**Kick-off: ducted 3 inch filming quadcopter frame**

Schools' media departments and small video shops want to film indoors, close to people. They order from our catalogue and repair with hex keys. We need a ducted quadcopter frame for 76.2 mm propellers, supplied built up with motors, boards and nose camera. The customer adds propellers and battery. Plan for 300 a year.

**It carries**
- an action camera of 59 x 41 x 21 mm, up to 90 g, removable, with lens and buttons free
- a four-cell pack, 14.8 V and 1300 mAh, up to 75 x 36 x 36 mm and 180 g, with an XT60 plug (15.6 x 8.1 mm)

**Targets**
- At most 265 mm in length and in width, over guards and fixed aerials, with the video antenna unscrewed.
- At most 360 g without propellers, pack and action camera.
- At least 3 minutes of steady filming with both loads aboard.
- Propellers enclosed all round at the side. In a 1 m/s bump against a flat wall, from any side, something soft touches first and takes the blow.
- Nose camera tilt adjustable by hand from level to at least 25 degrees up, and staying where it is set.
- A broken duct can be changed without opening the electronics.

**It must accept**
- motors with four M2 threads on a 12 mm circle
- control boards on a 30.5 mm square, M3
- a 26 mm video transmitter on a 20 mm square, M2
- a nose camera 19 mm wide and high, with M2 side threads, reaching 8 mm behind its pivot
- a video antenna on an SMA panel socket
- a 2.4 GHz receiver with two aerials, whose last 31 mm must lie at right angles to each other

Use is indoors or in dry weather, 0 to 35 °C, on hard flat floors. Processes and suppliers are open.

# The design

### What the loads amount to

With 290 g of aircraft, 90 g of camera, 180 g of pack and a few grams of propellers, take-off mass is about 0.57 kg, or 5.6 N. Each rotor carries 1.4 N in hover. A 1 m/s bump brings 0.5 x 0.57 x 1² = 0.29 J. The frame has to survive that bump often, and landings on hard floors.

### Four ducts around a pack

A 76.2 mm propeller in a 78.5 mm bore leaves 1.15 mm at the tip. With a 1.2 mm wall the duct is 80.9 mm outside, and its lip is 92.8 mm across.

A square layout with the same 167 mm diagonal would put the rotors 118 mm apart and leave 25 mm between left and right lips. A 36 mm pack would then have to ride on the lips. I use a rectangle, 133 mm across and 101 mm fore and aft. The lips stand 40.2 mm apart, so the pack lies flat on the frame.

One printed body with four ducts would save screws, but one cracked duct would scrap it all. I choose two flat plates, 25 mm apart on posts, with four separate ducts passing through rings in both. A single plate would hold each 33 mm duct at one end only.

### Why the plates stand 25 mm apart

The nose camera sets this. Its rear corner lies 8 mm behind the pivot and 9.5 mm below it, a radius of 12.4 mm. At 30 degrees of tilt the corner reaches 12.2 mm below the pivot. With the pivot midway, 25 mm leaves about 0.3 mm. The board stack also fits: its screws end 5 mm under the top plate.

### Plates and spokes

Both plates are phenolic laminate, the lower 2 mm thick and the upper 1.5 mm. Carbon laminate is about four times as strong, but it conducts under open solder pads and screens the aerials. Phenolic does neither, and the flight loads are small.

Each motor sits on a 19 mm hub with three spokes, 6 mm wide. They cover about 12% of the duct's annulus; four would cover 16%. At the motor's peak torque, worked out below, thrust is at most about 7 N. Each spoke then takes 2.3 N over 31.2 mm with both ends held. The moment is 2.3 x 31.2 / 2 = 36 N mm, and on a 4 mm³ section that gives 9 MPa.

The aircraft stands on the 2 mm heads of its motor and transmitter screws. The frame screws' heads are 1.65 mm high, so on a flat floor the hubs give 0.35 mm before the posts help to take the landing.

Three hundred sets a year suit routing, which needs no tooling. Window corners have a 1.3 mm radius or more, and the corners of the narrow tab slots are drilled.

### Ducts, and the screws through them

The ducts are PETG, printed with the lip on the bed, so the lip's seat faces up and needs no support. At 1,200 a year a mould isn't justified. The lip rests on the top plate, and two M3 screws hold it to posts. At 0.4 N m and a nut factor of 0.205, a screw pulls 0.4 / (0.205 x 0.003) = 650 N. PETG would creep under that, so a steel sleeve as long as the 2 mm lip floor carries it.

The ring around each duct is 5.3 mm wide, just enough for a 5 mm post. The 13 posts are aluminium, turned from bar.

### The soft edge

Each foam guard surrounds two ducts, because at 104 mm across the rings overlap on a 101 mm pitch. It reaches 5.6 mm beyond the lip and is 20 mm high. Pressed flat to the lip, one ring gives up about 3,500 mm³. At an assumed 0.15 MPa that absorbs 0.5 J, against 0.29 J needed. Guards are cut from sheet and stretched 0.5 mm in radius over the ducts.

### Rotors

Hover needs an air speed of √(1.4 / (2 x 1.2 x 0.00456)) = 11.3 m/s through the disc, so 16 W ideal and about 32 W with losses. At an estimated 25,000 rpm (2,600 rad/s) that is 0.012 N m.

A 1507 motor of 3800 KV gives 2.5 mN m per ampere: 0.030 N m at 12 A lasting and 0.058 N m at 23 A peak. Thrust rises with torque, so the lasting rating lifts about 2.5 times the weight, and the peak gives at most 1.4 x 0.058 / 0.012 = 6.8 N a rotor. The motor drives directly on its own two ball bearings. The speed controller is rated for the same currents.

### Two cameras

The nose camera hangs between two laminate side plates tabbed into both main plates. One M2 screw on each side is the pivot; another, 5.5 mm behind, runs in an arc slot that stops at 0 and 30 degrees. Wave washers press with 15 N. At a friction of 0.2 the two rear screws hold 2 x 15 x 0.2 x 5.5 = 33 N mm, against under 1 N mm from the camera's weight.

The action camera slides sideways into a printed PETG cradle on three of the frame screws. It points 10 degrees up and clears the duct lips by 1 mm. A swell in one wall grips it and a sprung tongue closes the open end. A strap alone would leave only friction to hold the camera sideways. The camera sits 65 mm ahead of the middle, so the pack balances it at 90 x 65 / 180 = 33 mm behind. Three pairs of strap slots allow that.

### Leads and aerials

Three leads from each motor run along the inward spoke, through a notch in the duct, to the speed controller. The battery leads rise through a slot that passes the XT60. A cable tie holds them to a saddle on the printed tail mount, which keeps a pull off the solder. The same mount carries the SMA socket, raked 45 degrees, and two nylon tubes that hold the receiver's aerials square to each other.

### Building and mending it

Posts, motors and boards go on the lower plate first, then the nose camera in its side plates, then the tail mount. The video lead is plugged in only after the mount is down, because it is short. Warning labels, ducts and guards are fitted to the top plate on the bench, and the whole top is lowered over the posts and screwed down.

A single duct comes out upward after two screws, with propeller and action camera off. At the front right the cradle's tongue overhangs the lip, so the cradle comes off first, by three more screws. The new duct's tapered foot finds its way into the foam. Boards and guards need all 13 top screws out.

### Check against the brief

- **Size:** met; 237 mm wide, 228 mm long over the aerial tubes, against 265 mm.
- **Mass:** 290 g by budget, to be weighed. Solid prints and denser guard foam could bring it to 340 g or more with the cradle, close to the limit of 360 g.
- **Flight time:** to be tested. At 75% motor efficiency hover takes about 170 W; 80% of 19 Wh then gives about 5 minutes.
- **Propellers enclosed at the side:** met; the ducts stand from 2 to 35 mm above the floor, and the propellers seat at 21.5 mm. Above and below they are open, and a pupil's finger can reach them there, so a yellow label on each side of the top plate, 20 x 7 mm between the duct lips, warns people to keep their hands away until the pack is unplugged. The manual must repeat it. Whether that is enough for schools stays open: the buyer must be asked, or grilles added.
- **Soft contact:** front and sides by calculation, to be tested; the nose lens stays 4 mm behind the foam, and over that distance the two front rings absorb about 0.6 J. Missed at the tail, where the mount stands 10 mm and the tubes about 23 mm beyond the foam, and the video antenna further still. Before release the tubes, still square to each other, and the video antenna must point up, and neither they nor the joined battery plug may reach further back than the mount, which needs a foam pad behind it that takes the 0.29 J. The pad's thickness has to be worked out within the 265 mm, and reception tested.
- **Tilt:** met for range, 0 to 30 degrees against 25; its hold under vibration is to be tested.
- **Loads and interfaces:** met for size and hole patterns: a 36 mm pack between lips 40.2 mm apart, a 41 x 21 mm camera in a 41.4 x 21.4 mm pocket, and holes on 30.5, 20 and 12 mm. The tubes hold the last 44 mm of the two aerials at right angles to each other, against 31 mm. The cradle's openings for lens and buttons must be tried on the buyer's camera.
- **Duct change:** met; two screws, five at the front right. Hex keys alone don't do every repair: propeller nuts need an 8 mm spanner and board nuts 5.5 and 4 mm ones, which must be supplied. The motors' leads are soldered to the speed controller, so they must be given plugs, or motor changes offered as a service.
- **Warmth and floors:** PETG softens near 80 °C, against 35 °C. Landing loads aren't shown; the spokes must be worked out for a landing speed agreed with the buyer.

The model has none of the changes that the tail needs before release: it still lacks the foam pad, and its tubes, video antenna and battery plug still reach back beyond the mount.

Weak spots still open:
- The top plate has only about 1 mm of laminate on either side of each ring screw hole. A hard crash will crack it there first, so the ring must be widened there.
- At an assumed modulus of 8 GPa, three spokes give 38 N/mm. With 17 g of motor and propeller the hub's natural frequency is √(38,000 / 0.017) / 2π = 240 Hz, which the rotors pass at about 14,000 rpm. Vibration needs a test, and the spokes must be stiffened if the film shows it.
- The speed controller's ratings rely on moving air and a pack that empties quickly. They need a bench test at 35 °C.
- The cradle's tongue is bent across its printed layers, so a fixed blade stops it at 3 mm.
- The USB socket takes only an angled plug between the ducts.

design.py (build123d, millimetres) builds the pieces and their assembly, and ends with product, the parts list, where each made piece names the folder of its shop programs. Its other words: bodies: what moves as one, the first standing still; joins: how the copies of a body hold; joints: a tree, each at 0 in the pose drawn; holds_by: the pair that keeps a setting, or hand, or load; stops: copies that meet at the end of a range; cables: drawn only; order: each copy with the way it comes from, and how far; show: about six seconds of the product at work; beside: lies by the product; in_place: wound, tied or threaded where it sits; yearly: how many are made in a year; spec: the ratings, loads, sizes and flows of such a product; drives: what moves each axis; tools: tool points with their payload; balances: it walks, flies, swims or balances. Part 1 of 2:

FILE: design.py
"""A ducted 3 inch filming quadcopter frame, built up with motors, boards, nose camera and antenna.


In flight, 76.2 mm propellers sit between bell and lock nut, 1.15 mm from the bore and below its flare.
The nose points to -y. Left and right are those of one who faces the nose."""
from math import acos, atan2, cos, degrees, hypot, radians, sin, sqrt, tan

from build123d import *


# Layout and levels
ROTOR_X, ROTOR_Y = 66.5, 50.5  # 167 across the diagonal
BOTTOM_T, TOP_T, POST_H = 2, 1.5, 25
BOTTOM_Z = 2  # it rests on the heads of the motor screws
DECK_Z = BOTTOM_Z + BOTTOM_T
TOP_Z = DECK_Z + POST_H
ROOF_Z = TOP_Z + TOP_T
QUARTERS = {"front left": (-1, -1), "front right": (1, -1), "rear left": (-1, 1), "rear right": (1, 1)}
M2_HOLE, M3_HOLE = 2.2, 3.2

# Outline of both plates
RING_R, RING_BORE = 46, 81.4
SPINE_HALF, SPINE_END, END_R = 17.7, 95.5, 3
NECK_R, WAIST_R = 8.5, 8  # blends from spine to ring, and from ring to ring
FLANK_X, FLANK_R, FLANK_BLEND = 23.2, 21, 3  # the spine's edge in the side openings
NOSE_NOTCH_W, NOSE_NOTCH_Y, NOSE_NOTCH_R = 18.6, -86.3, 6.3
WINDOW_R = 1.3

# Posts
POST_D, POST_THREAD, POST_TAP_DRILL, POST_DRILLED, POST_TAPPED, POST_CHAMFER = 5, 3, 2.5, 10, 8, 0.3
POST_KNURL_FROM, POST_KNURL_DEPTH = 1.5, 0.1  # a fine diamond knurl between plain ends; it is rolled on and not drawn
TAIL_POST_X, END_POST_Y, MIDDLE_POST_Y, RING_POST_R = 14, 90.5, 25.5, 43.3
NOSE_POST_GAP = 0.3  # the camera's side plates go down between the nose posts, clear of the knurl's raised crests
# Where a frame screw passes through a print, a steel sleeve as long as the print is thick bears its 650 N, at 0.4 N m
SCREW_SLEEVE_D, SCREW_SLEEVE_BORE, SCREW_SLEEVE_L, SCREW_SLEEVE_HOLE = 4, 3.1, 2, 4.2

# Top plate
STRAP_SLOT, STRAP_PITCH = (30.5, 3), 51.2  # for 20 to 25 mm battery straps
CROSS_SLOT, CROSS_SLOT_Y = (20.5, 2.5), -57
LEAD_SLOT, LEAD_SLOT_Y = (22, 8.6), 74.7  # an XT60, 15.6 x 8.1, passes through
TIE_HOLE, TIE_X, TIE_Y = 2, 3, 86.5
WARNING_LABEL = (20, 7, 0.2)  # one on each side, in the 8.2 gap between front and rear lips; its print isn't drawn
KITE_WINDOW = [(2.3, 12.5), (2.3, -7.5), (4.3, -9.8), (10, -3)]
WING_WINDOW = [(5.7, 14.5), (23.6, 29), (20.4, 33.5), (5.7, 27.3)]
SLANT_WINDOW = [(2.6, -37.5), (4.8, -49), (11.6, -53), (14.3, -51), (12.5, -42.3), (4.6, -35.4)]
NOSE_WINDOW = [(2.7, -68.3), (5.3, -75.2), (8.5, -75.2), (12.2, -68.5), (10.7, -63), (6.3, -60.3), (4.3, -62)]
TAIL_WINDOW = [(2.7, 46.5), (7, 39.8), (11.2, 39.8), (11.2, 60), (5.2, 68), (2.7, 66.5)]

# Bottom plate
SPOKE_W, SPOKE_BLEND, INWARD = 6, 1.5, 30  # the inward spoke lies 30 degrees off the cross axis
HUB_D, HUB_RELIEF, MOTOR_PCD = 19, 5.5, 12  # 15xx motor base: four M2 on a 12 mm circle
STACK_PITCH, MINI_PITCH, BAY_Y = 30.5, 20, 51  # the standard board squares
MIDDLE_WINDOW, BAY_WINDOW = 13, (15, 13)
END_WINDOW, END_WINDOW_Y = (14, 13), -71
SIDE_WINDOW = [(7, 20.5), (11, 20.5), (17.5, 29), (15, 32), (7, 29.5)]

# Camera side plates
SIDE_T, TAB_L, TAB_Y, TAB_RELIEF, TAB_LEAD_IN = 2, 8.4, -83, 1.3, 0.3
TAB_SLOT = (SIDE_T + 0.2, TAB_L + 0.05)  # the width takes up the scatter of sheet and camera
SIDE_PINCH = 0.1  # the shoulders stand this much taller than the posts, so that the nose screws clamp them
SIDE_FRONT, SIDE_BACK, SIDE_SHOULDER, SIDE_R = -92, -72, -77, 1.2
PIVOT_Y, PIVOT_Z = -85.5, DECK_Z + POST_H / 2
TILT, TILT_MOST, TILT_ARM = 10, 30, 5.5  # degrees up
SIDE_LIGHT, SIDE_LIGHT_Z = (10, 3.5), 24
WAVE_WASHER_T = 0.5  # pressed down from 0.9

# Duct, for a 76.2 mm propeller
DUCT_H, DUCT_BORE, DUCT_WALL = 33, 78.5, 1.2
LIP_Z, LIP_R, LIP_EDGE, CREST_IN, CREST_OUT, FLARE_R, SHOULDER_R = ROOF_Z - BOTTOM_Z, 46.4, 1.4, 41.2, 43.8, 5, 8
LIP_FLOOR, LIP_POCKET, LIP_BLEND = SCREW_SLEEVE_L, 6, 1.2
DUCT_LEAD_IN = 0.75  # more than the foam's stretch, so that the nose enters it
NOTCH_W, NOTCH_H = 9.4, 4.2  # over the spoke and the motor leads

# Foam guard
FOAM_R, FOAM_T, FOAM_WAIST_R, FOAM_STRETCH = 52, 20, 5, 0.5
FOAM_Z = TOP_Z - FOAM_T  # it is pushed up the ducts until the top plate stops it; the motor leads pass under it
FOAM_FLAT_X, FOAM_NOTCH = 20, POST_D + 0.4  # cut back along the body, and notched for the posts

# Antenna mount
MOUNT_SLEEVE, MOUNT_PLAY, MOUNT_WALL, MOUNT_HALF = 8.6, 0.4, 2.4, 6.6  # its cheeks keep the socket's hexagon from turning
MOUNT_H, MOUNT_RIDGE, MOUNT_REACH = POST_H, 9.5, 22
MOUNT_RIB_D, MOUNT_CRUSH, MOUNT_LEAD_IN = 1.6, 0.1, 0.5  # three ribs in each bore are crushed by the post
SADDLE_T, SADDLE_RIB, SADDLE_ROOT, SADDLE_TOE = 3, 3.2, 7, 2  # the battery leads are tied down on it
TUBE_SPLAY, TUBE_X, TUBE_Z, TUBE_FROM, TUBE_BOSS = 45, 6.5, 3.5, 3, (12, 5.6)
AERIAL_TUBE_D, AERIAL_TUBE_BORE, AERIAL_TUBE_L, AERIAL_TUBE_HOLE = 3, 2, 45, 3.2
SMA_D, SMA_PITCH, SMA_HEX, SMA_HOLE = 6.35, 0.706, 8, 6.6  # SMA bulkhead, 1/4-36
ANTENNA_RAKE = 45

# Cradle, for a 59 x 41 x 21 mm action camera
CRADLE_POCKET, CRADLE_WALL, CRADLE_TILT = (21.4, 41.4), 2.2, 10
CRADLE_HEEL_Y, CRADLE_HEEL_Z = -56.5, 3  # the camera's ends pass 1 mm over the ducts
CRADLE_BASE_T, CRADLE_TAPER_Y, CRADLE_TAIL_R = SCREW_SLEEVE_L, -34, 4.5
CRADLE_LENS, CRADLE_LENS_R, CRADLE_LENS_Z = (15, 28), 5, 28  # the lens comes to a stop in this notch
CRADLE_SHUTTER_D, CRADLE_MODE_D, CRADLE_MODE_Z = 13, 12, 12
CRADLE_WINDOW, CRADLE_WINDOW_Z, CRADLE_EDGE_R = (23, 22), 27.5, 1.5  # in the back wall
CRADLE_GRIP, CRADLE_GRIP_X = (18, 1.1, 5), -7  # a swell that bends the front wall 0.7 and grips the camera with 35 N
# A tongue of the back wall snaps over the camera's far end and holds 35 N. A finger bends it aside with 2 N, at 11 MPa.
CATCH_ROOT, CATCH_X, CATCH_Z, CATCH_W, CATCH_SLIT = -9, 29.7, 8.5, 9, 0.8
CATCH_HOOK, CATCH_LAND, CATCH_RAMP, CATCH_BACKING = 2.5, 0.8, 30, 1
CATCH_TRAVEL, CATCH_STOP_T, CATCH_STOP_X = 3, 3.4, 32  # a stiff blade on a bridge behind it keeps it from being bent further
CRADLE_PLACE = (-168, -62, 0)

# Motor 1507, from its mounting face
BASE_D, BASE_T, TUBE_D, TUBE_BORE = 17.4, 3, 6.4, 4.2
STATOR_D, STATOR_H, STATOR_Z, TEETH, TOOTH_W, YOKE_D, SHOE_T, SLOT_GAP = 15, 7, 4.6, 9, 1.3, 8.6, 0.8, 1
COIL_W, COIL_END, COIL_FROM, COIL_TO = 3.3, 1, 4.35, 6.4
BELL_D, BELL_WALL, BELL_FROM, BELL_TO, POLES, AIR_GAP = 20.6, 1.1, 3.4, 12, 12, 0.2
SEAT_D, SEAT_Z, MOTOR_H, SHAFT_D, STUD_D, SHAFT_TAIL = 8.6, 17.5, 29.7, 2, 5, 1.4
BEARING_D, BEARING_W, RACE_D = 5, 2.5, 3.4  # MR52 shielded ball bearings, as two rings
BEARING_ZS = (0.6, STATOR_Z + STATOR_H - BEARING_W)
CLIP_D, CLIP_GROOVE, CLIP_T = 3.2, 1.5, 0.4
LENS_WINDOW_R, LENS_WINDOW_AT, SLOT_WINDOW_W = 11.2, 16.2, 3.2
BELL_TURNS = (-80, -55, -70, -30)
NUT_HEX, NUT_H, NUT_FLANGE, COLLAR_H, COLLAR_FOOT = 8, 4.2, 11, 3.8, (6.6, 0.8)
MOTOR_WIRE, BOOT_TO, TAPE_FROM, TAPE_TO, TAPE_T = 1.5, 13, 19, 35, 0.25

# Board stack
BOARD_T, BOARD_R, BOARD_HOLE = 1.6, 2, 4
ESC_SIZE, FC_SIZE = (41, 44), (44, 37)  # the USB socket reaches the side opening, where an angled plug comes in from above
GROMMET_D, GROMMET_FLANGE, M3_NUT_H = 6, 2.5, 2.4
GROMMET_H = BOARD_T + 2 * GROMMET_FLANGE
ESC_Z = DECK_Z + M3_NUT_H + GROMMET_FLANGE
FC_Z = ESC_Z + GROMMET_H
PHASE_X, PHASE_PITCH = 18.8, 3.9  # six motor pads along each side
BATTERY_PAD_X, BATTERY_PAD_Y, BATTERY_WIRE, BATTERY_HOLE = 7.5, 18.8, 3.5, 2
CAPACITOR_D, CAPACITOR_L, CAPACITOR_PITCH, CAPACITOR_PAD_Y, CAPACITOR_Y = 8, 11.5, 3.5, 20, 23.5
SOCKET_X, SOCKET_INSET, SOCKET_RISE, SIGNAL_WIRE = 7, 1, 1.5, 0.7  # JST SH sockets, 1 mm pitch
VTX_SIZE, VTX_T, VTX_SPACER, VTX_CAN, VTX_SOCKET_X = 26, 1, 4, (15, 18, 2.4), -5.5
VTX_Z, M2_NUT_H, M2_LOCK_NUT_H = DECK_Z + VTX_SPACER, 1.8, 2.8
MMCX_STROKE = 3  # to unplug the antenna lead
RX_SIZE, RX_Y, RX_TAPE_T, RX_PLUG = (21.5, 12, 1), 72, 1, (3, 4)

# Nose camera, 19 mm micro size, about its pivot
CAMERA_W, CAMERA_FACE, CAMERA_BACK, CAMERA_NOSE, CAMERA_BOSS = 19, -1, 8, -5, 4.6
LENS_D, LENS_FRONT, GLASS_D = 12.4, -11.5, 8

# Antenna and battery plug
ANTENNA_STEM, ANTENNA_STEM_D, ANTENNA_LEAN, ANTENNA_CAP_D, ANTENNA_CAP_L = 23, 3.8, 27, 11, 16
SMA_PLUG_FROM, SMA_PLUG_TO, SMA_TAIL = 3, 11, -10
XT60, XT60_PITCH, XT60_PIN, XT60_L, XT60_MOUTH, SHEATH_L = (15.6, 8.1), 7.2, 3.5, 15, 8, 9
XT60_PLANE = Plane(origin=(-11.5, 102, 52.5), x_dir=(0.7, -0.14, 0.7), z_dir=(-0.32, 0.8, 0.48))  # where its stiff leads hold it
LEAD_RAKE, LEAD_PITCH = 50, BATTERY_WIRE + 0.1
SLEEVE_FROM, SLEEVE_TO, SLEEVE_T = -13, 4, 0.6  # along the leads, from the middle of the slot
CABLE_TIE_AT, CABLE_TIE_W, CABLE_TIE_T, CABLE_TIE_HEAD = -8.5, 2.5, 1, (3.6, 5, 4.7)

ON_END = (Align.CENTER, Align.CENTER, Align.MIN)


def polar(r, angle, centre=(0, 0)):
    return (centre[0] + r * cos(radians(angle)), centre[1] + r * sin(radians(angle)))


def toward(a, b, r):
    """The point r from a on the way to b."""
    return polar(r, degrees(atan2(b[1] - a[1], b[0] - a[0])), a)


def square(pitch, y=0):
    return [(sx * pitch / 2, y + sy * pitch / 2) for sx, sy in QUARTERS.values()]


def inward(sx, sy):
    """The direction of a rotor's inward spoke."""
    return degrees(atan2(-sy * sin(radians(INWARD)), -sx * cos(radians(INWARD))))


# Each rotor's own frame has x along its inward spoke.
ROTORS = [Location((sx * ROTOR_X, sy * ROTOR_Y, 0), inward(sx, sy)) for sx, sy in QUARTERS.values()]
OUTER_SPOKES = (120, 240)


def round_rotors(r, angles):
    return [tuple((rotor * Pos(*polar(r, a))).position)[:2] for rotor in ROTORS for a in angles]


RING_POSTS = round_rotors(RING_POST_R, OUTER_SPOKES)
MOTOR_HOLES = round_rotors(MOTOR_PCD / 2, (45, 135, 225, 315))
SIDE_X = (CAMERA_W + SIDE_T) / 2
NOSE_POST_X = SIDE_X + (SIDE_T + POST_D) / 2 + NOSE_POST_GAP
NOSE_POSTS = [(s * NOSE_POST_X, -END_POST_Y) for s in (-1, 1)]
TAIL_POSTS = [(s * TAIL_POST_X, END_POST_Y) for s in (-1, 1)]
BODY_POSTS = [*NOSE_POSTS, *TAIL_POSTS, (0, -MIDDLE_POST_Y)]
FRAME_HOLES = [*RING_POSTS, *BODY_POSTS, (0, MIDDLE_POST_Y)]  # the rear middle post is left out for the capacitor
TAB_RELIEFS = [(s * SIDE_X + i * TAB_SLOT[0] / 2, TAB_Y + k * (TAB_SLOT[1] - TAB_RELIEF + 0.2) / 2) for s in (-1, 1) for i in (-1, 1) for k in (-1, 1)]


def near(sketch, x, y):
    """The corners of a sketch that lie nearest to (x, y) and to its mirror images."""
    return [sketch.vertices().sort_by_distance((sx * x, sy * y, 0))[0] for sx, sy in QUARTERS.values()]


def window(corners, both_ends=False):
    """A window with round corners and its mirror images."""
    with BuildSketch(mode=Mode.PRIVATE) as sketch:
        with BuildLine():
            Polyline(corners, close=True)
        make_face()
        fillet(sketch.vertices(), WINDOW_R)
        mirror(about=Plane.YZ)
        if both_ends:
            mirror(about=Plane.XZ)
    return sketch.sketch


def plate_outline():
    """Spine and four rings, with the side openings and the notch for the lens."""
    rotor = (ROTOR_X, ROTOR_Y)
    neck = (SPINE_HALF + NECK_R, ROTOR_Y + sqrt((RING_R + NECK_R) ** 2 - (ROTOR_X - SPINE_HALF - NECK_R) ** 2))
    waist = sqrt((RING_R + WAIST_R) ** 2 - ROTOR_Y**2)
    flank = (FLANK_X + FLANK_R, 0)
    apart = hypot(ROTOR_X - flank[0], ROTOR_Y)
    corner = polar(FLANK_R, degrees(atan2(ROTOR_Y, ROTOR_X - flank[0]) + acos((FLANK_R**2 + apart**2 - RING_R**2) / (2 * FLANK_R * apart))), flank)
    at_neck, outer, inner = (toward(rotor, c, RING_R) for c in (neck, (ROTOR_X + waist, 0), (ROTOR_X - waist, 0)))
    with BuildSketch(mode=Mode.PRIVATE) as outline:
        with BuildLine():
            Polyline((FLANK_X, 0), (0, 0), (0, SPINE_END), (SPINE_HALF, SPINE_END), (SPINE_HALF, neck[1]))
            RadiusArc((SPINE_HALF, neck[1]), at_neck, -NECK_R)
            ThreePointArc(at_neck, polar(RING_R, 0, rotor), outer)
            RadiusArc(outer, (ROTOR_X + waist - WAIST_R, 0), -WAIST_R)
            Line((ROTOR_X + waist - WAIST_R, 0), (ROTOR_X - waist + WAIST_R, 0))
            RadiusArc((ROTOR_X - waist + WAIST_R, 0), inner, -WAIST_R)
            RadiusArc(inner, corner, RING_R)
            RadiusArc(corner, (FLANK_X, 0), -FLANK_R)
        make_face()
        mirror(about=Plane.YZ)
        mirror(about=Plane.XZ)
        with Locations((0, NOSE_NOTCH_Y - NOSE_NOTCH_W)):
            RectangleRounded(NOSE_NOTCH_W, 2 * NOSE_NOTCH_W, NOSE_NOTCH_R, mode=Mode.SUBTRACT)
        fillet(near(outline, *corner), FLANK_BLEND)
        fillet(outline.vertices().filter_by(lambda v: abs(v.Y) > SPINE_END - 0.1 and abs(v.X) > 1), END_R - 0.2)
    return outline.sketch


def tab_slots():
    """The side plates' slots, with drilled corners."""
    with BuildSketch(mode=Mode.PRIVATE) as slots:
        with Locations((-SIDE_X, TAB_Y), (SIDE_X, TAB_Y)):
            Rectangle(*TAB_SLOT)
        with Locations(TAB_RELIEFS):
            Circle(TAB_RELIEF / 2)
    return slots.sketch


def rotor_opening():
    """The three sectors between a hub's spokes."""
    with BuildSketch(mode=Mode.PRIVATE) as sectors:
        Circle(RING_BORE / 2)
        Circle(HUB_D / 2, mode=Mode.SUBTRACT)
        with PolarLocations(RING_BORE / 2, 3):
            Rectangle(RING_BORE, SPOKE_W, mode=Mode.SUBTRACT)
        fillet(sectors.vertices().filter_by(lambda v: min(abs(v.Y * cos(radians(a)) - v.X * sin(radians(a))) for a in (0, *OUTER_SPOKES)) < SPOKE_W), SPOKE_BLEND)
    return sectors.sketch


def make_bottom_plate():
    outline, opening, slots, side_windows = plate_outline(), rotor_opening(), tab_slots(), window(SIDE_WINDOW, both_ends=True)
    with BuildPart() as plate:
        with BuildSketch():
            add(outline)
            with Locations(ROTORS):
                add(opening, mode=Mode.SUBTRACT)
                Circle(HUB_RELIEF / 2, mode=Mode.SUBTRACT)
            add([slots, side_windows], mode=Mode.SUBTRACT)
            RectangleRounded(MIDDLE_WINDOW, MIDDLE_WINDOW, END_R, mode=Mode.SUBTRACT)
            with Locations((0, -BAY_Y), (0, BAY_Y)):
                RectangleRounded(*BAY_WINDOW, END_R, mode=Mode.SUBTRACT)
            with Locations((0, END_WINDOW_Y)):
                RectangleRounded(*END_WINDOW, END_R, mode=Mode.SUBTRACT)
        extrude(amount=BOTTOM_T)
        with Locations(*FRAME_HOLES, *square(STACK_PITCH)):
            Hole(M3_HOLE / 2)
        with Locations(*MOTOR_HOLES, *square(MINI_PITCH), *square(MINI_PITCH, BAY_Y)):
            Hole(M2_HOLE / 2)
    return plate.part


def make_top_plate():
    outline = plate_outline()
    windows = [tab_slots(), window(WING_WINDOW, both_ends=True), *(window(w) for w in (KITE_WINDOW, SLANT_WINDOW, NOSE_WINDOW, TAIL_WINDOW))]
    with BuildPart() as plate:
        with BuildSketch():
            add(outline)
            with Locations(ROTORS):
                Circle(RING_BORE / 2, mode=Mode.SUBTRACT)
            add(windows, mode=Mode.SUBTRACT)
            with GridLocations(2 * SPINE_HALF, STRAP_PITCH, 2, 3):
                SlotOverall(*STRAP_SLOT, rotation=90, mode=Mode.SUBTRACT)
            with Locations((0, CROSS_SLOT_Y)):
                SlotOverall(*CROSS_SLOT, mode=Mode.SUBTRACT)
            with Locations((0, LEAD_SLOT_Y)):
                SlotOverall(*LEAD_SLOT, mode=Mode.SUBTRACT)
        extrude(amount=TOP_T)
        with Locations(FRAME_HOLES):
            Hole(M3_HOLE / 2)
        with Locations((-TIE_X, TIE_Y), (TIE_X, TIE_Y)):
            Hole(TIE_HOLE / 2)
    return plate.part


# The side plate lies flat: its x and y are the frame's y and z.
SIDE_TAB_ENDS = (TAB_Y - TAB_L / 2, TAB_Y + TAB_L / 2)
SIDE_FOOT, SIDE_HEAD = DECK_Z - SIDE_PINCH / 2, TOP_Z + SIDE_PINCH / 2
SIDE_RELIEFS = [(y + k * (TAB_RELIEF / 2 - 0.1), z) for y, k in zip(SIDE_TAB_ENDS, (-1, 1)) for z in (SIDE_FOOT, SIDE_HEAD)]


def make_side_plate():
    slack = degrees((M2_HOLE - 2) / 2 / TILT_ARM)
    with BuildPart() as plate:
        with BuildSketch() as side:
            Polygon((SIDE_FRONT, SIDE_FOOT), (SIDE_BACK, SIDE_FOOT), (SIDE_SHOULDER, PIVOT_Z), (SIDE_SHOULDER + 2, SIDE_HEAD), (SIDE_FRONT, SIDE_HEAD), align=None)
            fillet(side.vertices(), SIDE_R)
            with Locations((TAB_Y, (BOTTOM_Z + ROOF_Z) / 2)):
                Rectangle(TAB_L, ROOF_Z - BOTTOM_Z)
            levels = side.vertices().group_by(Axis.Y)
            chamfer(levels[0] + levels[-1], TAB_LEAD_IN)
            with Locations(SIDE_RELIEFS):
                Circle(TAB_RELIEF / 2, mode=Mode.SUBTRACT)
            with Locations((TAB_Y, SIDE_LIGHT_Z)):
                SlotOverall(*SIDE_LIGHT, mode=Mode.SUBTRACT)
            with BuildLine(mode=Mode.PRIVATE):
                swing = CenterArc((PIVOT_Y, PIVOT_Z), TILT_ARM, slack - TILT_MOST, TILT_MOST - 2 * slack)
            SlotArc(swing, M2_HOLE, mode=Mode.SUBTRACT)
        extrude(amount=SIDE_T)
        with Locations((PIVOT_Y, PIVOT_Z)):
            Hole(M2_HOLE / 2)
    return plate.part


def make_post():
    with BuildPart() as post:
        Cylinder(POST_D / 2, POST_H, align=ON_END)
        chamfer(post.edges().filter_by(GeomType.CIRCLE), POST_CHAMFER)
        with Locations(Pos(0, 0, POST_H), Rot(180, 0, 0)):
            Hole(POST_TAP_DRILL / 2, POST_DRILLED)
            Hole(POST_THREAD / 2, POST_TAPPED)
    return post.part


def make_duct():
    bore, wall = DUCT_BORE / 2, DUCT_BORE / 2 + DUCT_WALL
    throat = DUCT_H - sqrt(FLARE_R**2 - (FLARE_R - CREST_IN + bore) ** 2)
    with BuildPart() as duct:
        with BuildSketch(Plane.XZ) as section:
            with BuildLine():
                Polyline((bore, throat), (bore, 0), (wall - DUCT_LEAD_IN, 0), (wall, 2 * DUCT_LEAD_IN), (wall, LIP_Z), (LIP_R, LIP_Z), (LIP_R, LIP_Z + LIP_EDGE))
                RadiusArc((LIP_R, LIP_Z + LIP_EDGE), (CREST_OUT, DUCT_H), -SHOULDER_R)
                Line((CREST_OUT, DUCT_H), (CREST_IN, DUCT_H))
                RadiusArc((CREST_IN, DUCT_H), (bore, throat), -FLARE_R)
            make_face()
            fillet(section.vertices().filter_by(lambda v: v.Y > LIP_Z + LIP_EDGE / 2 and v.X > bore + 0.1), LIP_BLEND)
        revolve(axis=Axis.Z)
        with PolarLocations(bore, 3):
            Box(NOTCH_W, NOTCH_W, NOTCH_H, align=ON_END, mode=Mode.SUBTRACT)
        with Locations([(*polar(RING_POST_R, a), DUCT_H) for a in OUTER_SPOKES]):
            CounterBoreHole(SCREW_SLEEVE_HOLE / 2, LIP_POCKET / 2, DUCT_H - LIP_Z - LIP_FLOOR, DUCT_H - LIP_Z)
    return duct.part


def make_foam_guard():
    """The right one; the left one is the same, turned round."""
    bore = DUCT_BORE / 2 + DUCT_WALL - FOAM_STRETCH
    posts = [(sy * ROTOR_Y, inward(1, sy) + a) for sy in (-1, 1) for a in OUTER_SPOKES]
    with BuildPart() as guard:
        with BuildSketch() as rings:
            with GridLocations(0, 2 * ROTOR_Y, 1, 2):
                Circle(FOAM_R)
            fillet(rings.vertices().filter_by(lambda v: abs(v.Y) < 1), FOAM_WAIST_R)
            with Locations((FOAM_FLAT_X - ROTOR_X, 0)):
                Rectangle(FOAM_R, 4 * FOAM_R, align=(Align.MAX, Align.CENTER), mode=Mode.SUBTRACT)
            with GridLocations(0, 2 * ROTOR_Y, 1, 2):
                Circle(bore, mode=Mode.SUBTRACT)
            with Locations([Location((*polar(RING_POST_R - POST_D / 2, a, (0, y)), 0), a) for y, a in posts]):
                SlotCenterToCenter(POST_D, FOAM_NOTCH, mode=Mode.SUBTRACT)
        extrude(amount=FOAM_T)
    return guard.part


# The raked face that carries the antenna socket, from the middle between the tail posts.
MOUNT_DROP = MOUNT_REACH - MOUNT_RIDGE
MOUNT_FACE = Pos(0, MOUNT_RIDGE + MOUNT_DROP / 2, MOUNT_H - MOUNT_DROP / 2) * Rot(-ANTENNA_RAKE, 0, 0)
# The tubes' axes, from the same middle; z runs outward.
TUBE_SEATS = [Plane((s * TUBE_X, 0, TUBE_Z), x_dir=(0, 0, 1), z_dir=(*polar(1, 90 - s * TUBE_SPLAY), 0)).location for s in (-1, 1)]
# Where the battery leads pass the top plate: z runs up along them, and y toward the saddle.
LEAD_SLEEVE = Pos(0, LEAD_SLOT_Y, TOP_Z + TOP_T / 2) * Rot(LEAD_RAKE - 90, 0, 0)
SLEEVE_R = LEAD_PITCH / 2 + SLEEVE_T
MOUNT = Pos(0, END_POST_Y, DECK_Z)


def tied_section():
    """The sleeved leads on their saddle, as the cable tie goes round them."""
    with BuildSketch(mode=Mode.PRIVATE) as section:
        Rectangle(LEAD_PITCH + 2 * SLEEVE_R, SLEEVE_R + SADDLE_T, align=(Align.CENTER, Align.MIN))
        fillet(section.vertices().group_by(Axis.Y)[-1], 1)
        SlotCenterToCenter(LEAD_PITCH, 2 * SLEEVE_R)
    return section.sketch


def saddle():
    """A ramp under the battery leads. A pull on them presses it against the top plate; the tie lies between its toe and its rib."""
    leads, back = MOUNT.inverse() * LEAD_SLEEVE, SLEEVE_R + SADDLE_T
    toe, root = (CABLE_TIE_AT + s * (CABLE_TIE_W / 2 + 0.1) for s in (-1, 1))
    heel, knee, brow = (at(leads, 0, y, z)[1:] for y, z in ((back, root), (back + SADDLE_T, root), (back, 0)))
    section = tied_section()
    with BuildPart(mode=Mode.PRIVATE) as ramp:
        with BuildSketch(Plane(leads).offset(toe - SADDLE_TOE)):
            add(section)
            split(bisect_by=Plane.ZX.offset(SLEEVE_R))
        extrude(amount=SLEEVE_TO - SLEEVE_FROM)
        with BuildSketch(Plane(leads * Pos(0, back, toe) * Rot(0, 90, 0))):
            Polygon((0, 0), (SADDLE_TOE, 0), (SADDLE_TOE, CABLE_TIE_T), (CABLE_TIE_T, CABLE_TIE_T), align=None)
        extrude(amount=SADDLE_RIB / 2, both=True)
        with BuildSketch(Plane.YZ):
            Polygon(heel, knee, (0, MOUNT_H - SADDLE_ROOT), (0, MOUNT_H), (brow[0], MOUNT_H), brow, align=None)
        extrude(amount=SADDLE_RIB / 2, both=True)
        split(bisect_by=Plane.XY.offset(MOUNT_H), keep=Keep.BOTTOM)
    return ramp.part


def make_antenna_mount():
    low, inset, bore = MOUNT_H - MOUNT_DROP, MOUNT_WALL * sqrt(2), (POST_D + MOUNT_PLAY) / 2
    reach, width = TUBE_BOSS
    ramp = saddle()
    with BuildPart() as mount:
        for seat in TUBE_SEATS:
            with BuildSketch(Plane(seat * Rot(90, 0, 0))):
                Polygon((-TUBE_Z, 0), (width / 2 + reach, 0), (width / 2, reach), (-TUBE_Z, reach), align=None)
            extrude(amount=width / 2, both=True)
        split(bisect_by=Plane.ZX)
        with BuildSketch(Plane.YZ):
            Polygon((0, 0), (MOUNT_REACH - low, 0), (MOUNT_REACH, low), (MOUNT_RIDGE, MOUNT_H), (0, MOUNT_H), align=None)
        extrude(amount=MOUNT_HALF, both=True)
        with BuildSketch():
            with GridLocations(2 * TAIL_POST_X, 0, 2, 1):
                Circle(MOUNT_SLEEVE / 2)
            Rectangle(2 * TAIL_POST_X, MOUNT_WALL, align=(Align.CENTER, Align.MIN))
        extrude(amount=MOUNT_H)
        with BuildSketch(Plane.YZ):
            Polygon((0, 0), (MOUNT_REACH + low - inset, 0), (MOUNT_RIDGE - inset + MOUNT_WALL, MOUNT_H - MOUNT_WALL), (0, MOUNT_H - MOUNT_WALL), align=None)
            with Locations((0, MOUNT_H)):
                Rectangle(MOUNT_WALL, SADDLE_ROOT, align=(Align.MIN, Align.MAX), mode=Mode.SUBTRACT)  # leaves a lintel for the saddle
        extrude(amount=(SMA_HEX + MOUNT_PLAY) / 2, both=True, mode=Mode.SUBTRACT)
        add(ramp)
        with BuildSketch():
            with GridLocations(2 * TAIL_POST_X, 0, 2, 1):
                Circle(bore)
                with PolarLocations((POST_D - MOUNT_CRUSH + MOUNT_RIB_D) / 2, 3, 90):
                    Circle(MOUNT_RIB_D / 2, mode=Mode.SUBTRACT)
        extrude(amount=MOUNT_H, mode=Mode.SUBTRACT)
        with GridLocations(2 * TAIL_POST_X, 0, 2, 1):
            Cone(bore + MOUNT_LEAD_IN / 2, bore - MOUNT_LEAD_IN, 3 * MOUNT_LEAD_IN, align=ON_END, mode=Mode.SUBTRACT)
        with Locations(MOUNT_FACE):
            Hole(SMA_HOLE / 2, 2 * MOUNT_WALL)
        with Locations([seat * Pos(0, 0, reach) for seat in TUBE_SEATS]):
            CounterBoreHole(AERIAL_TUBE_BORE / 2, AERIAL_TUBE_HOLE / 2, reach - TUBE_FROM, reach + AERIAL_TUBE_BORE)
    return mount.part


CRADLE_SCREWS = [*NOSE_POSTS, (0, -MIDDLE_POST_Y)]
CRADLE_HEEL = Pos(0, CRADLE_HEEL_Y, CRADLE_HEEL_Z) * Rot(-CRADLE_TILT, 0, 0)
CRADLE_DEEP, CRADLE_HIGH = (v + 2 * CRADLE_WALL for v in CRADLE_POCKET)


def make_cradle():
    """It takes the two nose screws and the middle screw; x and y are the frame's. The camera slides in from +x."""
    heel, deep, high = CRADLE_HEEL, CRADLE_DEEP, CRADLE_HIGH
    toe = polar(deep, 180 - CRADLE_TILT, (CRADLE_HEEL_Y, CRADLE_HEEL_Z))
    with BuildPart() as cradle:
        with BuildSketch() as base:
            Polygon((-SPINE_HALF, -SPINE_END), (SPINE_HALF, -SPINE_END), (SPINE_HALF, CRADLE_TAPER_Y), (CRADLE_TAIL_R, CRADLE_TAIL_R - MIDDLE_POST_Y),
                    (-CRADLE_TAIL_R, CRADLE_TAIL_R - MIDDLE_POST_Y), (-SPINE_HALF, CRADLE_TAPER_Y), align=None)
            with Locations((0, NOSE_NOTCH_Y - NOSE_NOTCH_W / 2)):
                Circle(NOSE_NOTCH_W / 2, mode=Mode.SUBTRACT)
            fillet(base.vertices().filter_by(lambda v: abs(v.X) > 1), 2)
            with Locations(CRADLE_SCREWS):
                Circle(SCREW_SLEEVE_HOLE / 2, mode=Mode.SUBTRACT)
        extrude(amount=CRADLE_BASE_T)
        with BuildSketch(Plane.YZ):
            Polygon((CRADLE_HEEL_Y, 0), (CRADLE_HEEL_Y, CRADLE_HEEL_Z), toe, (toe[0], 0), align=None)  # the wedge
            with Locations(Location((CRADLE_HEEL_Y, CRADLE_HEEL_Z, 0), -CRADLE_TILT) * Pos(-deep / 2, high / 2)):
                Rectangle(deep, high)
                RectangleRounded(*CRADLE_POCKET, 1, mode=Mode.SUBTRACT)
        extrude(amount=SPINE_HALF, both=True)
        fillet(cradle.edges().filter_by(Axis.X).sort_by_distance(at(heel, 0, -deep, high))[0], CRADLE_EDGE_R)
        stop, pillar, foot, gate = CATCH_BACKING + CATCH_TRAVEL, CRADLE_WINDOW[0] / 2, CRADLE_BASE_T - CRADLE_HEEL_Z, CATCH_W + 2 * CATCH_SLIT
        with Locations(heel * Pos(pillar, 0, foot)):
            Box(SPINE_HALF - pillar, stop + CATCH_STOP_T, CATCH_Z + gate / 2 + CRADLE_WALL - foot, align=Align.MIN)  # the bridge
        with Locations(heel * Pos(pillar, 0, CATCH_Z)):
            Box(SPINE_HALF, stop, gate, align=(Align.MIN, Align.MIN, Align.CENTER), mode=Mode.SUBTRACT)
        with Locations(heel * Pos(pillar, stop, CATCH_Z)):
            Box(CATCH_STOP_X - pillar, CATCH_STOP_T, CATCH_W, align=(Align.MIN, Align.MIN, Align.CENTER))
        with BuildSketch(Plane(heel * Rot(90, 0, 0))):
            with Locations((0, CRADLE_WINDOW_Z)):
                RectangleRounded(*CRADLE_WINDOW, CRADLE_EDGE_R)
            with Locations([(SPINE_HALF, CATCH_Z + s * (CATCH_W + CATCH_SLIT) / 2) for s in (-1, 1)]):
                SlotOverall(2 * (SPINE_HALF - CATCH_ROOT), CATCH_SLIT)
        extrude(amount=CRADLE_WALL, mode=Mode.SUBTRACT)
        hook, tip = -CRADLE_WALL - CATCH_HOOK, CATCH_X + CATCH_LAND + CATCH_HOOK / tan(radians(CATCH_RAMP))
        with BuildSketch(Plane(heel).offset(CATCH_Z)):
            Polygon((SPINE_HALF, 0), (SPINE_HALF, -CRADLE_WALL), (CATCH_X, -CRADLE_WALL), (CATCH_X, hook), (CATCH_X + CATCH_LAND, hook), (tip, -CRADLE_WALL),
                    (tip, CATCH_BACKING), (SPINE_HALF + 4 * CATCH_BACKING, CATCH_BACKING), align=None)
        extrude(amount=CATCH_W / 2, both=True)
        length, rise, width = CRADLE_GRIP
        with BuildSketch(Plane(heel * Pos(CRADLE_GRIP_X, CRADLE_WALL - deep, high / 2))):
            with BuildLine():
                ThreePointArc((-length / 2, 0), (0, rise), (length / 2, 0))
                Line((length / 2, 0), (-length / 2, 0))
            make_face()
        extrude(amount=width / 2, both=True)
        with BuildSketch(Plane(heel * Pos(0, -deep, 0) * Rot(90, 0, 0))):
            with Locations((SPINE_HALF, CRADLE_LENS_Z)):
                RectangleRounded(2 * CRADLE_LENS[0], CRADLE_LENS[1], CRADLE_LENS_R)
            with Locations((-SPINE_HALF, CRADLE_MODE_Z)):
                Circle(CRADLE_MODE_D / 2)
        extrude(amount=1.5 * CRADLE_WALL, both=True, mode=Mode.SUBTRACT)
        with Locations(heel * Pos(2 - SPINE_HALF, -deep / 2, high)):
            Cylinder(CRADLE_SHUTTER_D / 2, 3 * CRADLE_WALL, mode=Mode.SUBTRACT)
    return cradle.part


def bare_board(size):
    with BuildPart() as board:
        with BuildSketch():
            RectangleRounded(*size, BOARD_R)
        extrude(amount=BOARD_T)
        with Locations(square(STACK_PITCH)):
            Hole(BOARD_HOLE / 2)
    return board.part


def make_speed_controller():
    with BuildPart() as board:
        add(bare_board(ESC_SIZE))
        with Locations([(s * BATTERY_PAD_X, BATTERY_PAD_Y) for s in (-1, 1)]):
            Hole(BATTERY_HOLE / 2)
    return board.part


def make_flight_controller():
    return bare_board(FC_SIZE)


# Bought units


def turned(*profile):
    """A round piece from its half section, (radius, z)."""
    with BuildPart() as piece:
        with BuildSketch(Plane.XZ):
            Polygon(*profile, align=None)
        revolve(axis=Axis.Z)
    return piece.part


def sleeve(outside, bore, z0, z1):
    return turned((bore / 2, z0), (outside / 2, z0), (outside / 2, z1), (bore / 2, z1))


def make_motor_base():
    with BuildPart() as base:
        Cylinder(BASE_D / 2, BASE_T, align=ON_END)
        with PolarLocations(BASE_D / 2, 3, 90, 270):
            Cylinder(2.4, BASE_T, align=ON_END, mode=Mode.SUBTRACT)  # air to the coils
        Cylinder(TUBE_D / 2, STATOR_Z + STATOR_H, align=ON_END)
        with BuildSketch(Plane.YZ.offset(BASE_D / 2 - 1)):
            RectangleRounded(3 * MOTOR_WIRE + 1, MOTOR_WIRE + 0.8, 0.7, align=(Align.CENTER, Align.MIN))  # the boot over the leads
        extrude(amount=BOOT_TO - BASE_D / 2 + 1)
        Hole(TUBE_BORE / 2)
        Cylinder(BEARING_D / 2, BEARING_ZS[0] + BEARING_W, align=ON_END, mode=Mode.SUBTRACT)
        with Locations((0, 0, BEARING_ZS[1])):
            Cylinder(BEARING_D / 2, BEARING_W, align=ON_END, mode=Mode.SUBTRACT)
        with PolarLocations(MOTOR_PCD / 2, 4, 45):
            Hole(1)
    return base.part


def make_stator():
    with BuildPart() as stator:
        with BuildSketch(Plane.XY.offset(STATOR_Z)):
            Circle(STATOR_D / 2)
            Circle(STATOR_D / 2 - SHOE_T, mode=Mode.SUBTRACT)
            with PolarLocations(STATOR_D / 2, TEETH, 180 / TEETH):
                Rectangle(3 * SHOE_T, SLOT_GAP, mode=Mode.SUBTRACT)
            with PolarLocations((STATOR_D - SHOE_T) / 4, TEETH):
                Rectangle((STATOR_D - SHOE_T) / 2, TOOTH_W)
            Circle(YOKE_D / 2)
            Circle(TUBE_D / 2, mode=Mode.SUBTRACT)
        extrude(amount=STATOR_H)
    return stator.part


def make_windings():
    with BuildPart() as coil:
        with BuildSketch(Plane.YZ.offset(COIL_FROM)):
            with Locations((0, STATOR_Z + STATOR_H / 2)):
                RectangleRounded(COIL_W, STATOR_H + 2 * COIL_END, 1.4)
                Rectangle(TOOTH_W, STATOR_H, mode=Mode.SUBTRACT)
        extrude(amount=COIL_TO - COIL_FROM)
    with BuildPart() as windings:
        with PolarLocations(0, TEETH):
            add(coil.part)
    return windings.part


def make_bearing_outer():
    return sleeve(BEARING_D, RACE_D + 0.1, 0, BEARING_W)


def make_bearing_inner():
    return sleeve(RACE_D, SHAFT_D, 0, BEARING_W)


def make_flux_ring():
    return sleeve(BELL_D, BELL_D - 2 * BELL_WALL, BELL_FROM, BELL_TO)


def make_magnets():
    outside = BELL_D / 2 - BELL_WALL
    with BuildPart() as magnets:
        with BuildSketch(Plane.XY.offset(STATOR_Z)):
            Circle(outside - 0.2)
            with PolarLocations(outside, POLES):
                Rectangle(outside, 0.7, mode=Mode.SUBTRACT)
            Circle(STATOR_D / 2 + AIR_GAP, mode=Mode.SUBTRACT)
        extrude(amount=STATOR_H)
        add(sleeve(2 * outside, 2 * outside - 0.5, STATOR_Z, STATOR_Z + STATOR_H))  # their bed of glue
    return magnets.part


def make_bell_cap():
    rim, seat, inside, bearing = BELL_D / 2, SEAT_D / 2, BELL_D / 2 - BELL_WALL, BEARING_ZS[1] + BEARING_W
    with BuildPart() as cap:
        add(turned((SHAFT_D / 2, bearing), (RACE_D / 2 - 0.1, bearing), (RACE_D / 2 + 1, BELL_TO + 1.8), (seat, BELL_TO + 1.8), (inside - 0.2, BELL_TO), (rim, BELL_TO),
                   (rim, BELL_TO + 0.6), (rim - 0.6, BELL_TO + 1.3), (seat, BELL_TO + 3.3), (seat, SEAT_Z), (SHAFT_D / 2, SEAT_Z)))
        with BuildSketch() as windows:
            with PolarLocations(LENS_WINDOW_AT, 3):
                Circle(LENS_WINDOW_R)
            with PolarLocations(seat + 0.4, 3, 60):
                RectangleRounded(rim, SLOT_WINDOW_W, 1.2, align=(Align.MIN, Align.CENTER))
            Circle(inside - 0.1, mode=Mode.INTERSECT)
        extrude(windows.sketch, amount=SEAT_Z, mode=Mode.SUBTRACT)
    return cap.part


def make_motor_shaft():
    r, stud, groove = SHAFT_D / 2, STUD_D / 2, BEARING_ZS[0] - CLIP_T
    return turned((0, -SHAFT_TAIL), (r, -SHAFT_TAIL), (r, groove), (CLIP_GROOVE / 2, groove), (CLIP_GROOVE / 2, BEARING_ZS[0]), (r, BEARING_ZS[0]),
                  (r, SEAT_Z), (stud, SEAT_Z), (stud, MOTOR_H - 0.5), (stud - 0.5, MOTOR_H), (0, MOTOR_H))


def make_shaft_clip():
    with BuildPart() as clip:
        add(sleeve(CLIP_D, CLIP_GROOVE, BEARING_ZS[0] - CLIP_T, BEARING_ZS[0]))
        Box(CLIP_D, 0.8 * CLIP_GROOVE, 2, align=(Align.MIN, Align.CENTER, Align.CENTER), mode=Mode.SUBTRACT)
    return clip.part


def hexagon(across, z0, z1, bore):
    """A nut's body, with its corners turned off."""
    r, corner = across / 2, across / sqrt(3)
    cone = (corner - r) * 0.6
    with BuildPart() as nut:
        with BuildSketch(Plane.XY.offset(z0)):
            RegularPolygon(r, 6, major_radius=False)
        extrude(amount=z1 - z0)
        add(turned((bore / 2, z0), (r - 0.1, z0), (corner + 0.1, z0 + cone), (corner + 0.1, z1 - cone), (r - 0.1, z1), (bore / 2, z1)), mode=Mode.INTERSECT)
    return nut.part


def make_propeller_nut():
    with BuildPart() as nut:
        add(hexagon(NUT_HEX, 0, NUT_H, STUD_D))
        add(turned((STUD_D / 2, 0), (NUT_FLANGE / 2, 0), (NUT_FLANGE / 2, 0.6), (STUD_D / 2, 1.8)))
        add(sleeve(COLLAR_FOOT[0], STUD_D, NUT_H - COLLAR_FOOT[1], NUT_H), mode=Mode.SUBTRACT)
    return nut.part


def make_nut_collar():
    r, top = NUT_HEX / 2, NUT_H + COLLAR_H
    with BuildPart() as collar:
        add(turned((STUD_D / 2, NUT_H), (r, NUT_H), (r - 0.5, top), (STUD_D / 2, top)))
        add(sleeve(COLLAR_FOOT[0], STUD_D, NUT_H - COLLAR_FOOT[1], NUT_H))
        fillet(collar.edges().group_by(Axis.Z)[-1].sort_by(SortBy.LENGTH)[-1], 0.8)
    return collar.part


def make_lead_tape():
    """Wound round the inward spoke and the three leads."""
    half, leads = SPOKE_W / 2, 1.5 * MOTOR_WIRE + 0.1
    with BuildPart() as tape:
        with BuildSketch(Plane.YZ.offset(TAPE_FROM)) as wrap:
            bundle = Polygon((-half, -BOTTOM_T), (half, -BOTTOM_T), (half, 0), (leads, MOTOR_WIRE + 0.1), (-leads, MOTOR_WIRE + 0.1), (-half, 0), align=None)
            offset(amount=TAPE_T)
            add(bundle, mode=Mode.SUBTRACT)
        extrude(amount=TAPE_TO - TAPE_FROM)
    return tape.part


def make_grommet():
    r, neck, bore = GROMMET_D / 2, BOARD_HOLE / 2, 1.5
    return turned((bore, 0), (r - 0.5, 0), (r, 0.5), (r, GROMMET_FLANGE), (neck, GROMMET_FLANGE), (neck, GROMMET_FLANGE + BOARD_T),
                  (r, GROMMET_FLANGE + BOARD_T), (r, GROMMET_H - 0.5), (r - 0.5, GROMMET_H), (bore, GROMMET_H))


def make_capacitor():
    """Its legs lie on the speed controller's top face, z = 0, and the can lies behind the board."""
    with BuildPart() as can:
        with BuildSketch(Plane.XZ.offset(-CAPACITOR_Y)):
            with Locations((0, 0.3)):
                Circle(CAPACITOR_D / 2)
        extrude(amount=-CAPACITOR_L)
        fillet(can.edges().filter_by(GeomType.CIRCLE), 0.6)
        with Locations([(s * CAPACITOR_PITCH / 2, CAPACITOR_PAD_Y - 1.2, 0) for s in (-1, 1)]):
            Box(0.6, CAPACITOR_Y - CAPACITOR_PAD_Y + 1.2, 0.6, align=(Align.CENTER, Align.MIN, Align.MIN))
    return can.part


def make_transmitter_board():
    with BuildPart() as board:
        with BuildSketch():
            RectangleRounded(VTX_SIZE, VTX_SIZE, BOARD_R)
            with Locations(square(MINI_PITCH)):
                Circle(M2_HOLE / 2, mode=Mode.SUBTRACT)
        extrude(amount=VTX_T)
        with Locations((10, -3, VTX_T), (10, 3, VTX_T)):
            Box(3, 4, 1.5, align=ON_END)  # channel button and converter coil
        with Locations((VTX_SOCKET_X, VTX_SIZE / 2, VTX_T)):
            Box(3.6, 3.6, 3.6, align=(Align.CENTER, Align.MAX, Align.MIN))  # MMCX socket
    return board.part


def make_transmitter_can():
    with BuildPart() as can:
        with Locations((0, -1, VTX_T)):
            Box(*VTX_CAN, align=ON_END)
        fillet(can.edges().group_by(Axis.Z)[-1], 0.4)
    return can.part


def make_mmcx_plug():
    return turned((0, 0), (1.8, 0), (1.8, 4), (1.3, 5), (1.3, 11), (0, 11))


def make_transmitter_spacer():
    return sleeve(4, M2_HOLE, 0, VTX_SPACER)


def make_receiver():
    with BuildPart() as receiver:
        Box(*RX_SIZE, align=ON_END)
        with Locations((-1, 0, RX_SIZE[2])):
            Box(5, 5, 0.9, align=ON_END)  # radio chip
        with Locations((4, -2, RX_SIZE[2])):
            Box(3, 4, 1.5, align=ON_END)  # bind button
        with Locations([(s * RX_PLUG[0], RX_PLUG[1], RX_SIZE[2]) for s in (-1, 1)]):
            Cylinder(1.2, 1.4, align=ON_END)  # U.FL plugs
    return receiver.part


def make_aerial_tube():
    """Closed at its tip."""
    r, bore, end = AERIAL_TUBE_D / 2, AERIAL_TUBE_BORE / 2, AERIAL_TUBE_L
    return turned((bore, 0), (r - 0.2, 0), (r, 0.4), (r, end - 0.4), (r - 0.4, end), (0, end), (0, end - 1), (bore, end - 1))


def make_receiver_tape():
    with BuildPart() as tape:
        Box(RX_SIZE[0] - 2, RX_SIZE[1] - 2, RX_TAPE_T, align=ON_END)
    return tape.part


CAMERA_SCREWS = [(s, y) for s in (-1, 1) for y in (0, TILT_ARM)]
CAMERA_SOCKET = (3, CAMERA_BACK + 2.5, 4)


def make_camera_case():
    with BuildPart() as case:
        with BuildSketch(Plane.XZ.offset(-CAMERA_FACE)):
            RectangleRounded(CAMERA_W, CAMERA_W, 1.5)
        extrude(amount=CAMERA_FACE - CAMERA_BACK)
        with BuildSketch(Plane.XZ.offset(-CAMERA_FACE)):
            RectangleRounded(CAMERA_W - 1, CAMERA_W - 1, 1.5)
        with BuildSketch(Plane.XZ.offset(-CAMERA_NOSE)):
            RectangleRounded(LENS_D - 1, LENS_D - 1, 1.5)
        loft()
        with BuildSketch(Plane.YZ):
            with Locations((CAMERA_FACE / 2, 0)):
                SlotCenterToCenter(-CAMERA_FACE, CAMERA_BOSS)
        extrude(amount=CAMERA_W / 2, both=True)
        with Locations((CAMERA_SOCKET[0], CAMERA_BACK, CAMERA_SOCKET[2])):
            Box(6, CAMERA_SOCKET[1] - CAMERA_BACK, 3, align=(Align.CENTER, Align.MIN, Align.CENTER))  # three-way socket
        with Locations([Pos(s * CAMERA_W / 2, y, 0) * Rot(0, 90 * s, 0) for s, y in CAMERA_SCREWS]):
            Hole(1, 4)
    return case.part


def make_lens():
    """Along z, from the front of the case; M12 barrel."""
    r, front = LENS_D / 2, CAMERA_NOSE - LENS_FRONT
    with BuildPart() as lens:
        add(turned((0, 0), (r - 0.9, 0), (r - 0.9, 1.4), (r - 1.6, 1.4), (r - 1.6, 2.4), (r, 3.8), (r, front - 0.4), (r - 0.4, front), (GLASS_D / 2, front), (GLASS_D / 2, front - 1), (0, front - 1)))
        with PolarLocations(r - 0.9, 24):
            Box(0.6, 0.6, 1.4, align=ON_END, mode=Mode.SUBTRACT)  # the lock ring's knurl
    return lens.part


def make_lens_glass():
    front = CAMERA_NOSE - LENS_FRONT
    with BuildPart() as glass:
        with BuildSketch(Plane.XZ):
            with BuildLine():
                Polyline((0, front + 0.3), (0, front - 1), (GLASS_D / 2, front - 1), (GLASS_D / 2, front - 0.3))
                TangentArc((0, front + 0.3), (GLASS_D / 2, front - 0.3), tangent=(1, 0))
            make_face()
        revolve(axis=Axis.Z)
    return glass.part


def make_sma_socket():
    with BuildPart() as socket:
        add(turned((0, SMA_TAIL), (1.5, SMA_TAIL), (1.5, -MOUNT_WALL - 2), (SMA_D / 2, -MOUNT_WALL - 2), (SMA_D / 2, 8), (0, 8)))
        add(hexagon(SMA_HEX, -MOUNT_WALL - 2, -MOUNT_WALL, 4), rotation=(0, 0, 30))
    return socket.part


def make_sma_nut():
    return hexagon(SMA_HEX, 0, 2, SMA_D)


def make_antenna_plug():
    with BuildPart() as plug:
        add(hexagon(SMA_HEX, SMA_PLUG_FROM, 8.5, SMA_D))
        add(turned((0, 8), (3.6, 8), (3.6, 9.2), (2.4, 9.6), (2.4, SMA_PLUG_TO), (0, SMA_PLUG_TO)))
    return plug.part

STEM_R = ANTENNA_STEM / radians(ANTENNA_LEAN)
STEM_END = Pos(-STEM_R, 0, SMA_PLUG_TO) * Rot(0, -ANTENNA_LEAN, 0) * Pos(STEM_R, 0, 0)


def make_antenna_stem():
    with BuildPart() as stem:
        with BuildSketch(Plane.XY.offset(SMA_PLUG_TO)):
            Circle(ANTENNA_STEM_D / 2)
        revolve(axis=Axis((-STEM_R, 0, SMA_PLUG_TO), (0, -1, 0)), revolution_arc=ANTENNA_LEAN)
    return stem.part


def make_antenna_cap():
    with BuildPart() as cap:
        Cylinder(ANTENNA_CAP_D / 2, ANTENNA_CAP_L, align=ON_END)
        fillet(cap.edges().filter_by(GeomType.CIRCLE), 3)
    return cap.part


def xt60_section(grow=0):
    """A rectangle with two corners cut off on the minus side."""
    w, h = (v + 2 * grow for v in XT60)
    with BuildSketch(mode=Mode.PRIVATE) as section:
        Rectangle(w, h)
        chamfer(section.vertices().group_by(Axis.X)[0], 2.5 + grow / 2)
        fillet(section.vertices(), 0.6)
    return section.sketch


def make_xt60_shell():
    outside, mouth = xt60_section(), xt60_section(-0.8)
    with BuildPart() as shell:
        with BuildSketch(Plane.XY.offset(SHEATH_L)):
            add(outside)
        extrude(amount=XT60_L)
        with BuildSketch(Plane.XY.offset(SHEATH_L + XT60_L)):
            add(mouth)
        extrude(amount=-XT60_MOUTH, mode=Mode.SUBTRACT)
        with GridLocations(XT60_PITCH, 0, 2, 1):
            Hole(XT60_PIN / 2)
    return shell.part


def make_xt60_pin():
    r, tip = XT60_PIN / 2, SHEATH_L + XT60_L - 1.2
    return turned((0, 0), (r, 0), (r, tip - 0.8), (r - 0.6, tip), (0, tip))


def make_xt60_sheath():
    outside = xt60_section()
    with BuildPart() as sheath:
        extrude(outside, amount=SHEATH_L)
        with Locations([(0, s * XT60[1] / 2, z) for s in (-1, 1) for z in (2, 4.5, 7)]):
            Box(XT60[0], 1, 1, mode=Mode.SUBTRACT)  # finger grooves
        with GridLocations(XT60_PITCH, 0, 2, 1):
            Hole(XT60_PIN / 2 + 0.3)
    return sheath.part


def make_lead_sleeve():
    with BuildPart() as tube:
        with BuildSketch(Plane.XY.offset(SLEEVE_FROM)):
            SlotCenterToCenter(LEAD_PITCH, 2 * SLEEVE_R)
            SlotCenterToCenter(LEAD_PITCH, LEAD_PITCH, mode=Mode.SUBTRACT)
        extrude(amount=SLEEVE_TO - SLEEVE_FROM)
    return tube.part


def make_cable_tie():
    """Drawn tight, with its tail cut off."""
    bundle = tied_section()
    with BuildPart() as tie:
        with Locations((LEAD_PITCH / 2 + SLEEVE_R, SLEEVE_R, 0)):
            Box(*CABLE_TIE_HEAD, align=(Align.MIN, Align.CENTER, Align.CENTER))
        fillet(tie.edges().filter_by(Axis.X), CABLE_TIE_T)
        with BuildSketch():
            add(bundle)
            offset(amount=CABLE_TIE_T)
            add(bundle, mode=Mode.SUBTRACT)
        extrude(amount=CABLE_TIE_W / 2, both=True)
    return tie.part


def make_screw_sleeve():
    return sleeve(SCREW_SLEEVE_D, SCREW_SLEEVE_BORE, 0, SCREW_SLEEVE_L)


def make_warning_label():
    with BuildPart() as label:
        Box(*WARNING_LABEL, align=ON_END)
    return label.part


def socketed(head, d, length, across, depth, top):
    """A screw from its head, with a shank and a hexagon socket."""
    with BuildPart() as screw:
        add(head)
        add(turned((0, 0), (0, -length), (0.38 * d, -length), (d / 2, 0.12 * d - length), (d / 2, 0)))
        with BuildSketch(Plane.XY.offset(top)):
            RegularPolygon(across / 2, 6, major_radius=False)
        extrude(amount=-depth, mode=Mode.SUBTRACT)
    return screw.part


def button_screw(length):
    """ISO 7380, M3."""
    with BuildPart() as head:
        with BuildSketch(Plane.XZ):
            with BuildLine():
                Polyline((1.3, 1.65), (0, 1.65), (0, 0), (2.85, 0), (2.85, 0.3))
                RadiusArc((2.85, 0.3), (1.3, 1.65), -3)
            make_face()
        revolve(axis=Axis.Z)
    return socketed(head.part, 3, length, 2, 1.1, 1.65)


def cap_screw(length):
    """ISO 4762, M2."""
    return socketed(turned((0, 0), (1.9, 0), (1.9, 1.8), (1.7, 2), (0, 2)), 2, length, 1.5, 1.1, 2)


def make_frame_screw():
    return button_screw(8)


def make_stack_screw():
    return button_screw(22)


def make_motor_screw():
    return cap_screw(5)


def make_transmitter_screw():
    return cap_screw(10)


def make_camera_washer():
    return sleeve(5, M2_HOLE, 0, WAVE_WASHER_T)


def make_stack_nut():
    return hexagon(5.5, 0, M3_NUT_H, 3)


def make_lock_nut():
    with BuildPart() as nut:
        add(hexagon(5.5, 0, M3_NUT_H, 3))
        add(turned((1.5, M3_NUT_H), (2.6, M3_NUT_H), (2.6, 3.6), (2.2, 4), (1.5, 4)))
    return nut.part


def make_transmitter_nut():
    with BuildPart() as nut:
        add(hexagon(4, 0, M2_NUT_H, 2))
        add(turned((1, M2_NUT_H), (1.9, M2_NUT_H), (1.9, M2_LOCK_NUT_H - 0.3), (1.6, M2_LOCK_NUT_H), (1, M2_LOCK_NUT_H)))
    return nut.part


# Places
UNDER = Pos(0, 0, BOTTOM_Z) * Rot(180, 0, 0)
MOTORS = [rotor * Pos(0, 0, DECK_Z) for rotor in ROTORS]
BELLS = [Location(motor.position, turn) for motor, turn in zip(MOTORS, BELL_TURNS)]
CAMERA = Pos(0, PIVOT_Y, PIVOT_Z) * Rot(-TILT, 0, 0)
CAMERA_SEATS = [CAMERA * Pos(s * (SIDE_X + SIDE_T / 2), y, 0) * Rot(0, 90 * s, 0) for s, y in CAMERA_SCREWS]
LENS = CAMERA * Pos(0, CAMERA_NOSE, 0) * Rot(90, 0, 0)
ANTENNA = MOUNT * MOUNT_FACE
TUBES = [MOUNT * seat * Pos(0, 0, TUBE_FROM) for seat in TUBE_SEATS]
VTX = Pos(0, BAY_Y, VTX_Z)
MMCX = VTX * Pos(VTX_SOCKET_X, VTX_SIZE / 2, VTX_T + 1.8) * Rot(-90, 0, 0)
PLUG = XT60_PLANE.location


def at(place, x=0, y=0, z=0):
    return tuple((place * Pos(x, y, z)).position)


def along(place, x=0, y=0, z=0):
    return tuple(Vector(at(place, x, y, z)) - place.position)


def cable(d, colour, *stations, ends_on="frame"):
    """Stations are (point, direction); the last lies on the body ends_on."""
    through = [["frame", [round(v, 2) for v in p], [round(v, 3) for v in Vector(way).normalized()]] for p, way in stations]
    through[-1][0] = ends_on
    return {"d": d, "finish": f"{colour} plastic", "through": through}


AFT, AHEAD, UP, DOWN = (0, 1, 0), (0, -1, 0), (0, 0, 1), (0, 0, -1)


def motor_leads():
    """Side by side along the spoke, under duct and foam, then up to three pads on the speed controller's edge."""
    pad_z = ESC_Z + BOARD_T + MOTOR_WIRE / 2 + 0.05
    for motor, (sx, sy) in zip(MOTORS, QUARTERS.values()):
        for k in range(3):
            across, z, pad_y = sx * sy * (k - 1) * (MOTOR_WIRE + 0.05), MOTOR_WIRE / 2 + 0.03, (2.5 - k) * PHASE_PITCH
            yield cable(MOTOR_WIRE, "black",
                        (at(motor, BOOT_TO, across, z), along(motor, 1)),
                        (at(motor, 43.5 - k, across, z), along(motor, 1)),
                        ((sx * (22.8 + 1.5 * k), sy * (23.8 - 2.2 * k), DECK_Z + z), (-sx * 0.15, -sy, 0)),
                        ((sx * (22 + 0.55 * k), sy * (pad_y + 3.1 + 0.75 * k), pad_z - 0.5), (-sx * 0.6, -sy, 0.45)),
                        ((sx * (PHASE_X + 0.5), sy * pad_y, pad_z), (-sx * 1.45, -sy, 0)))
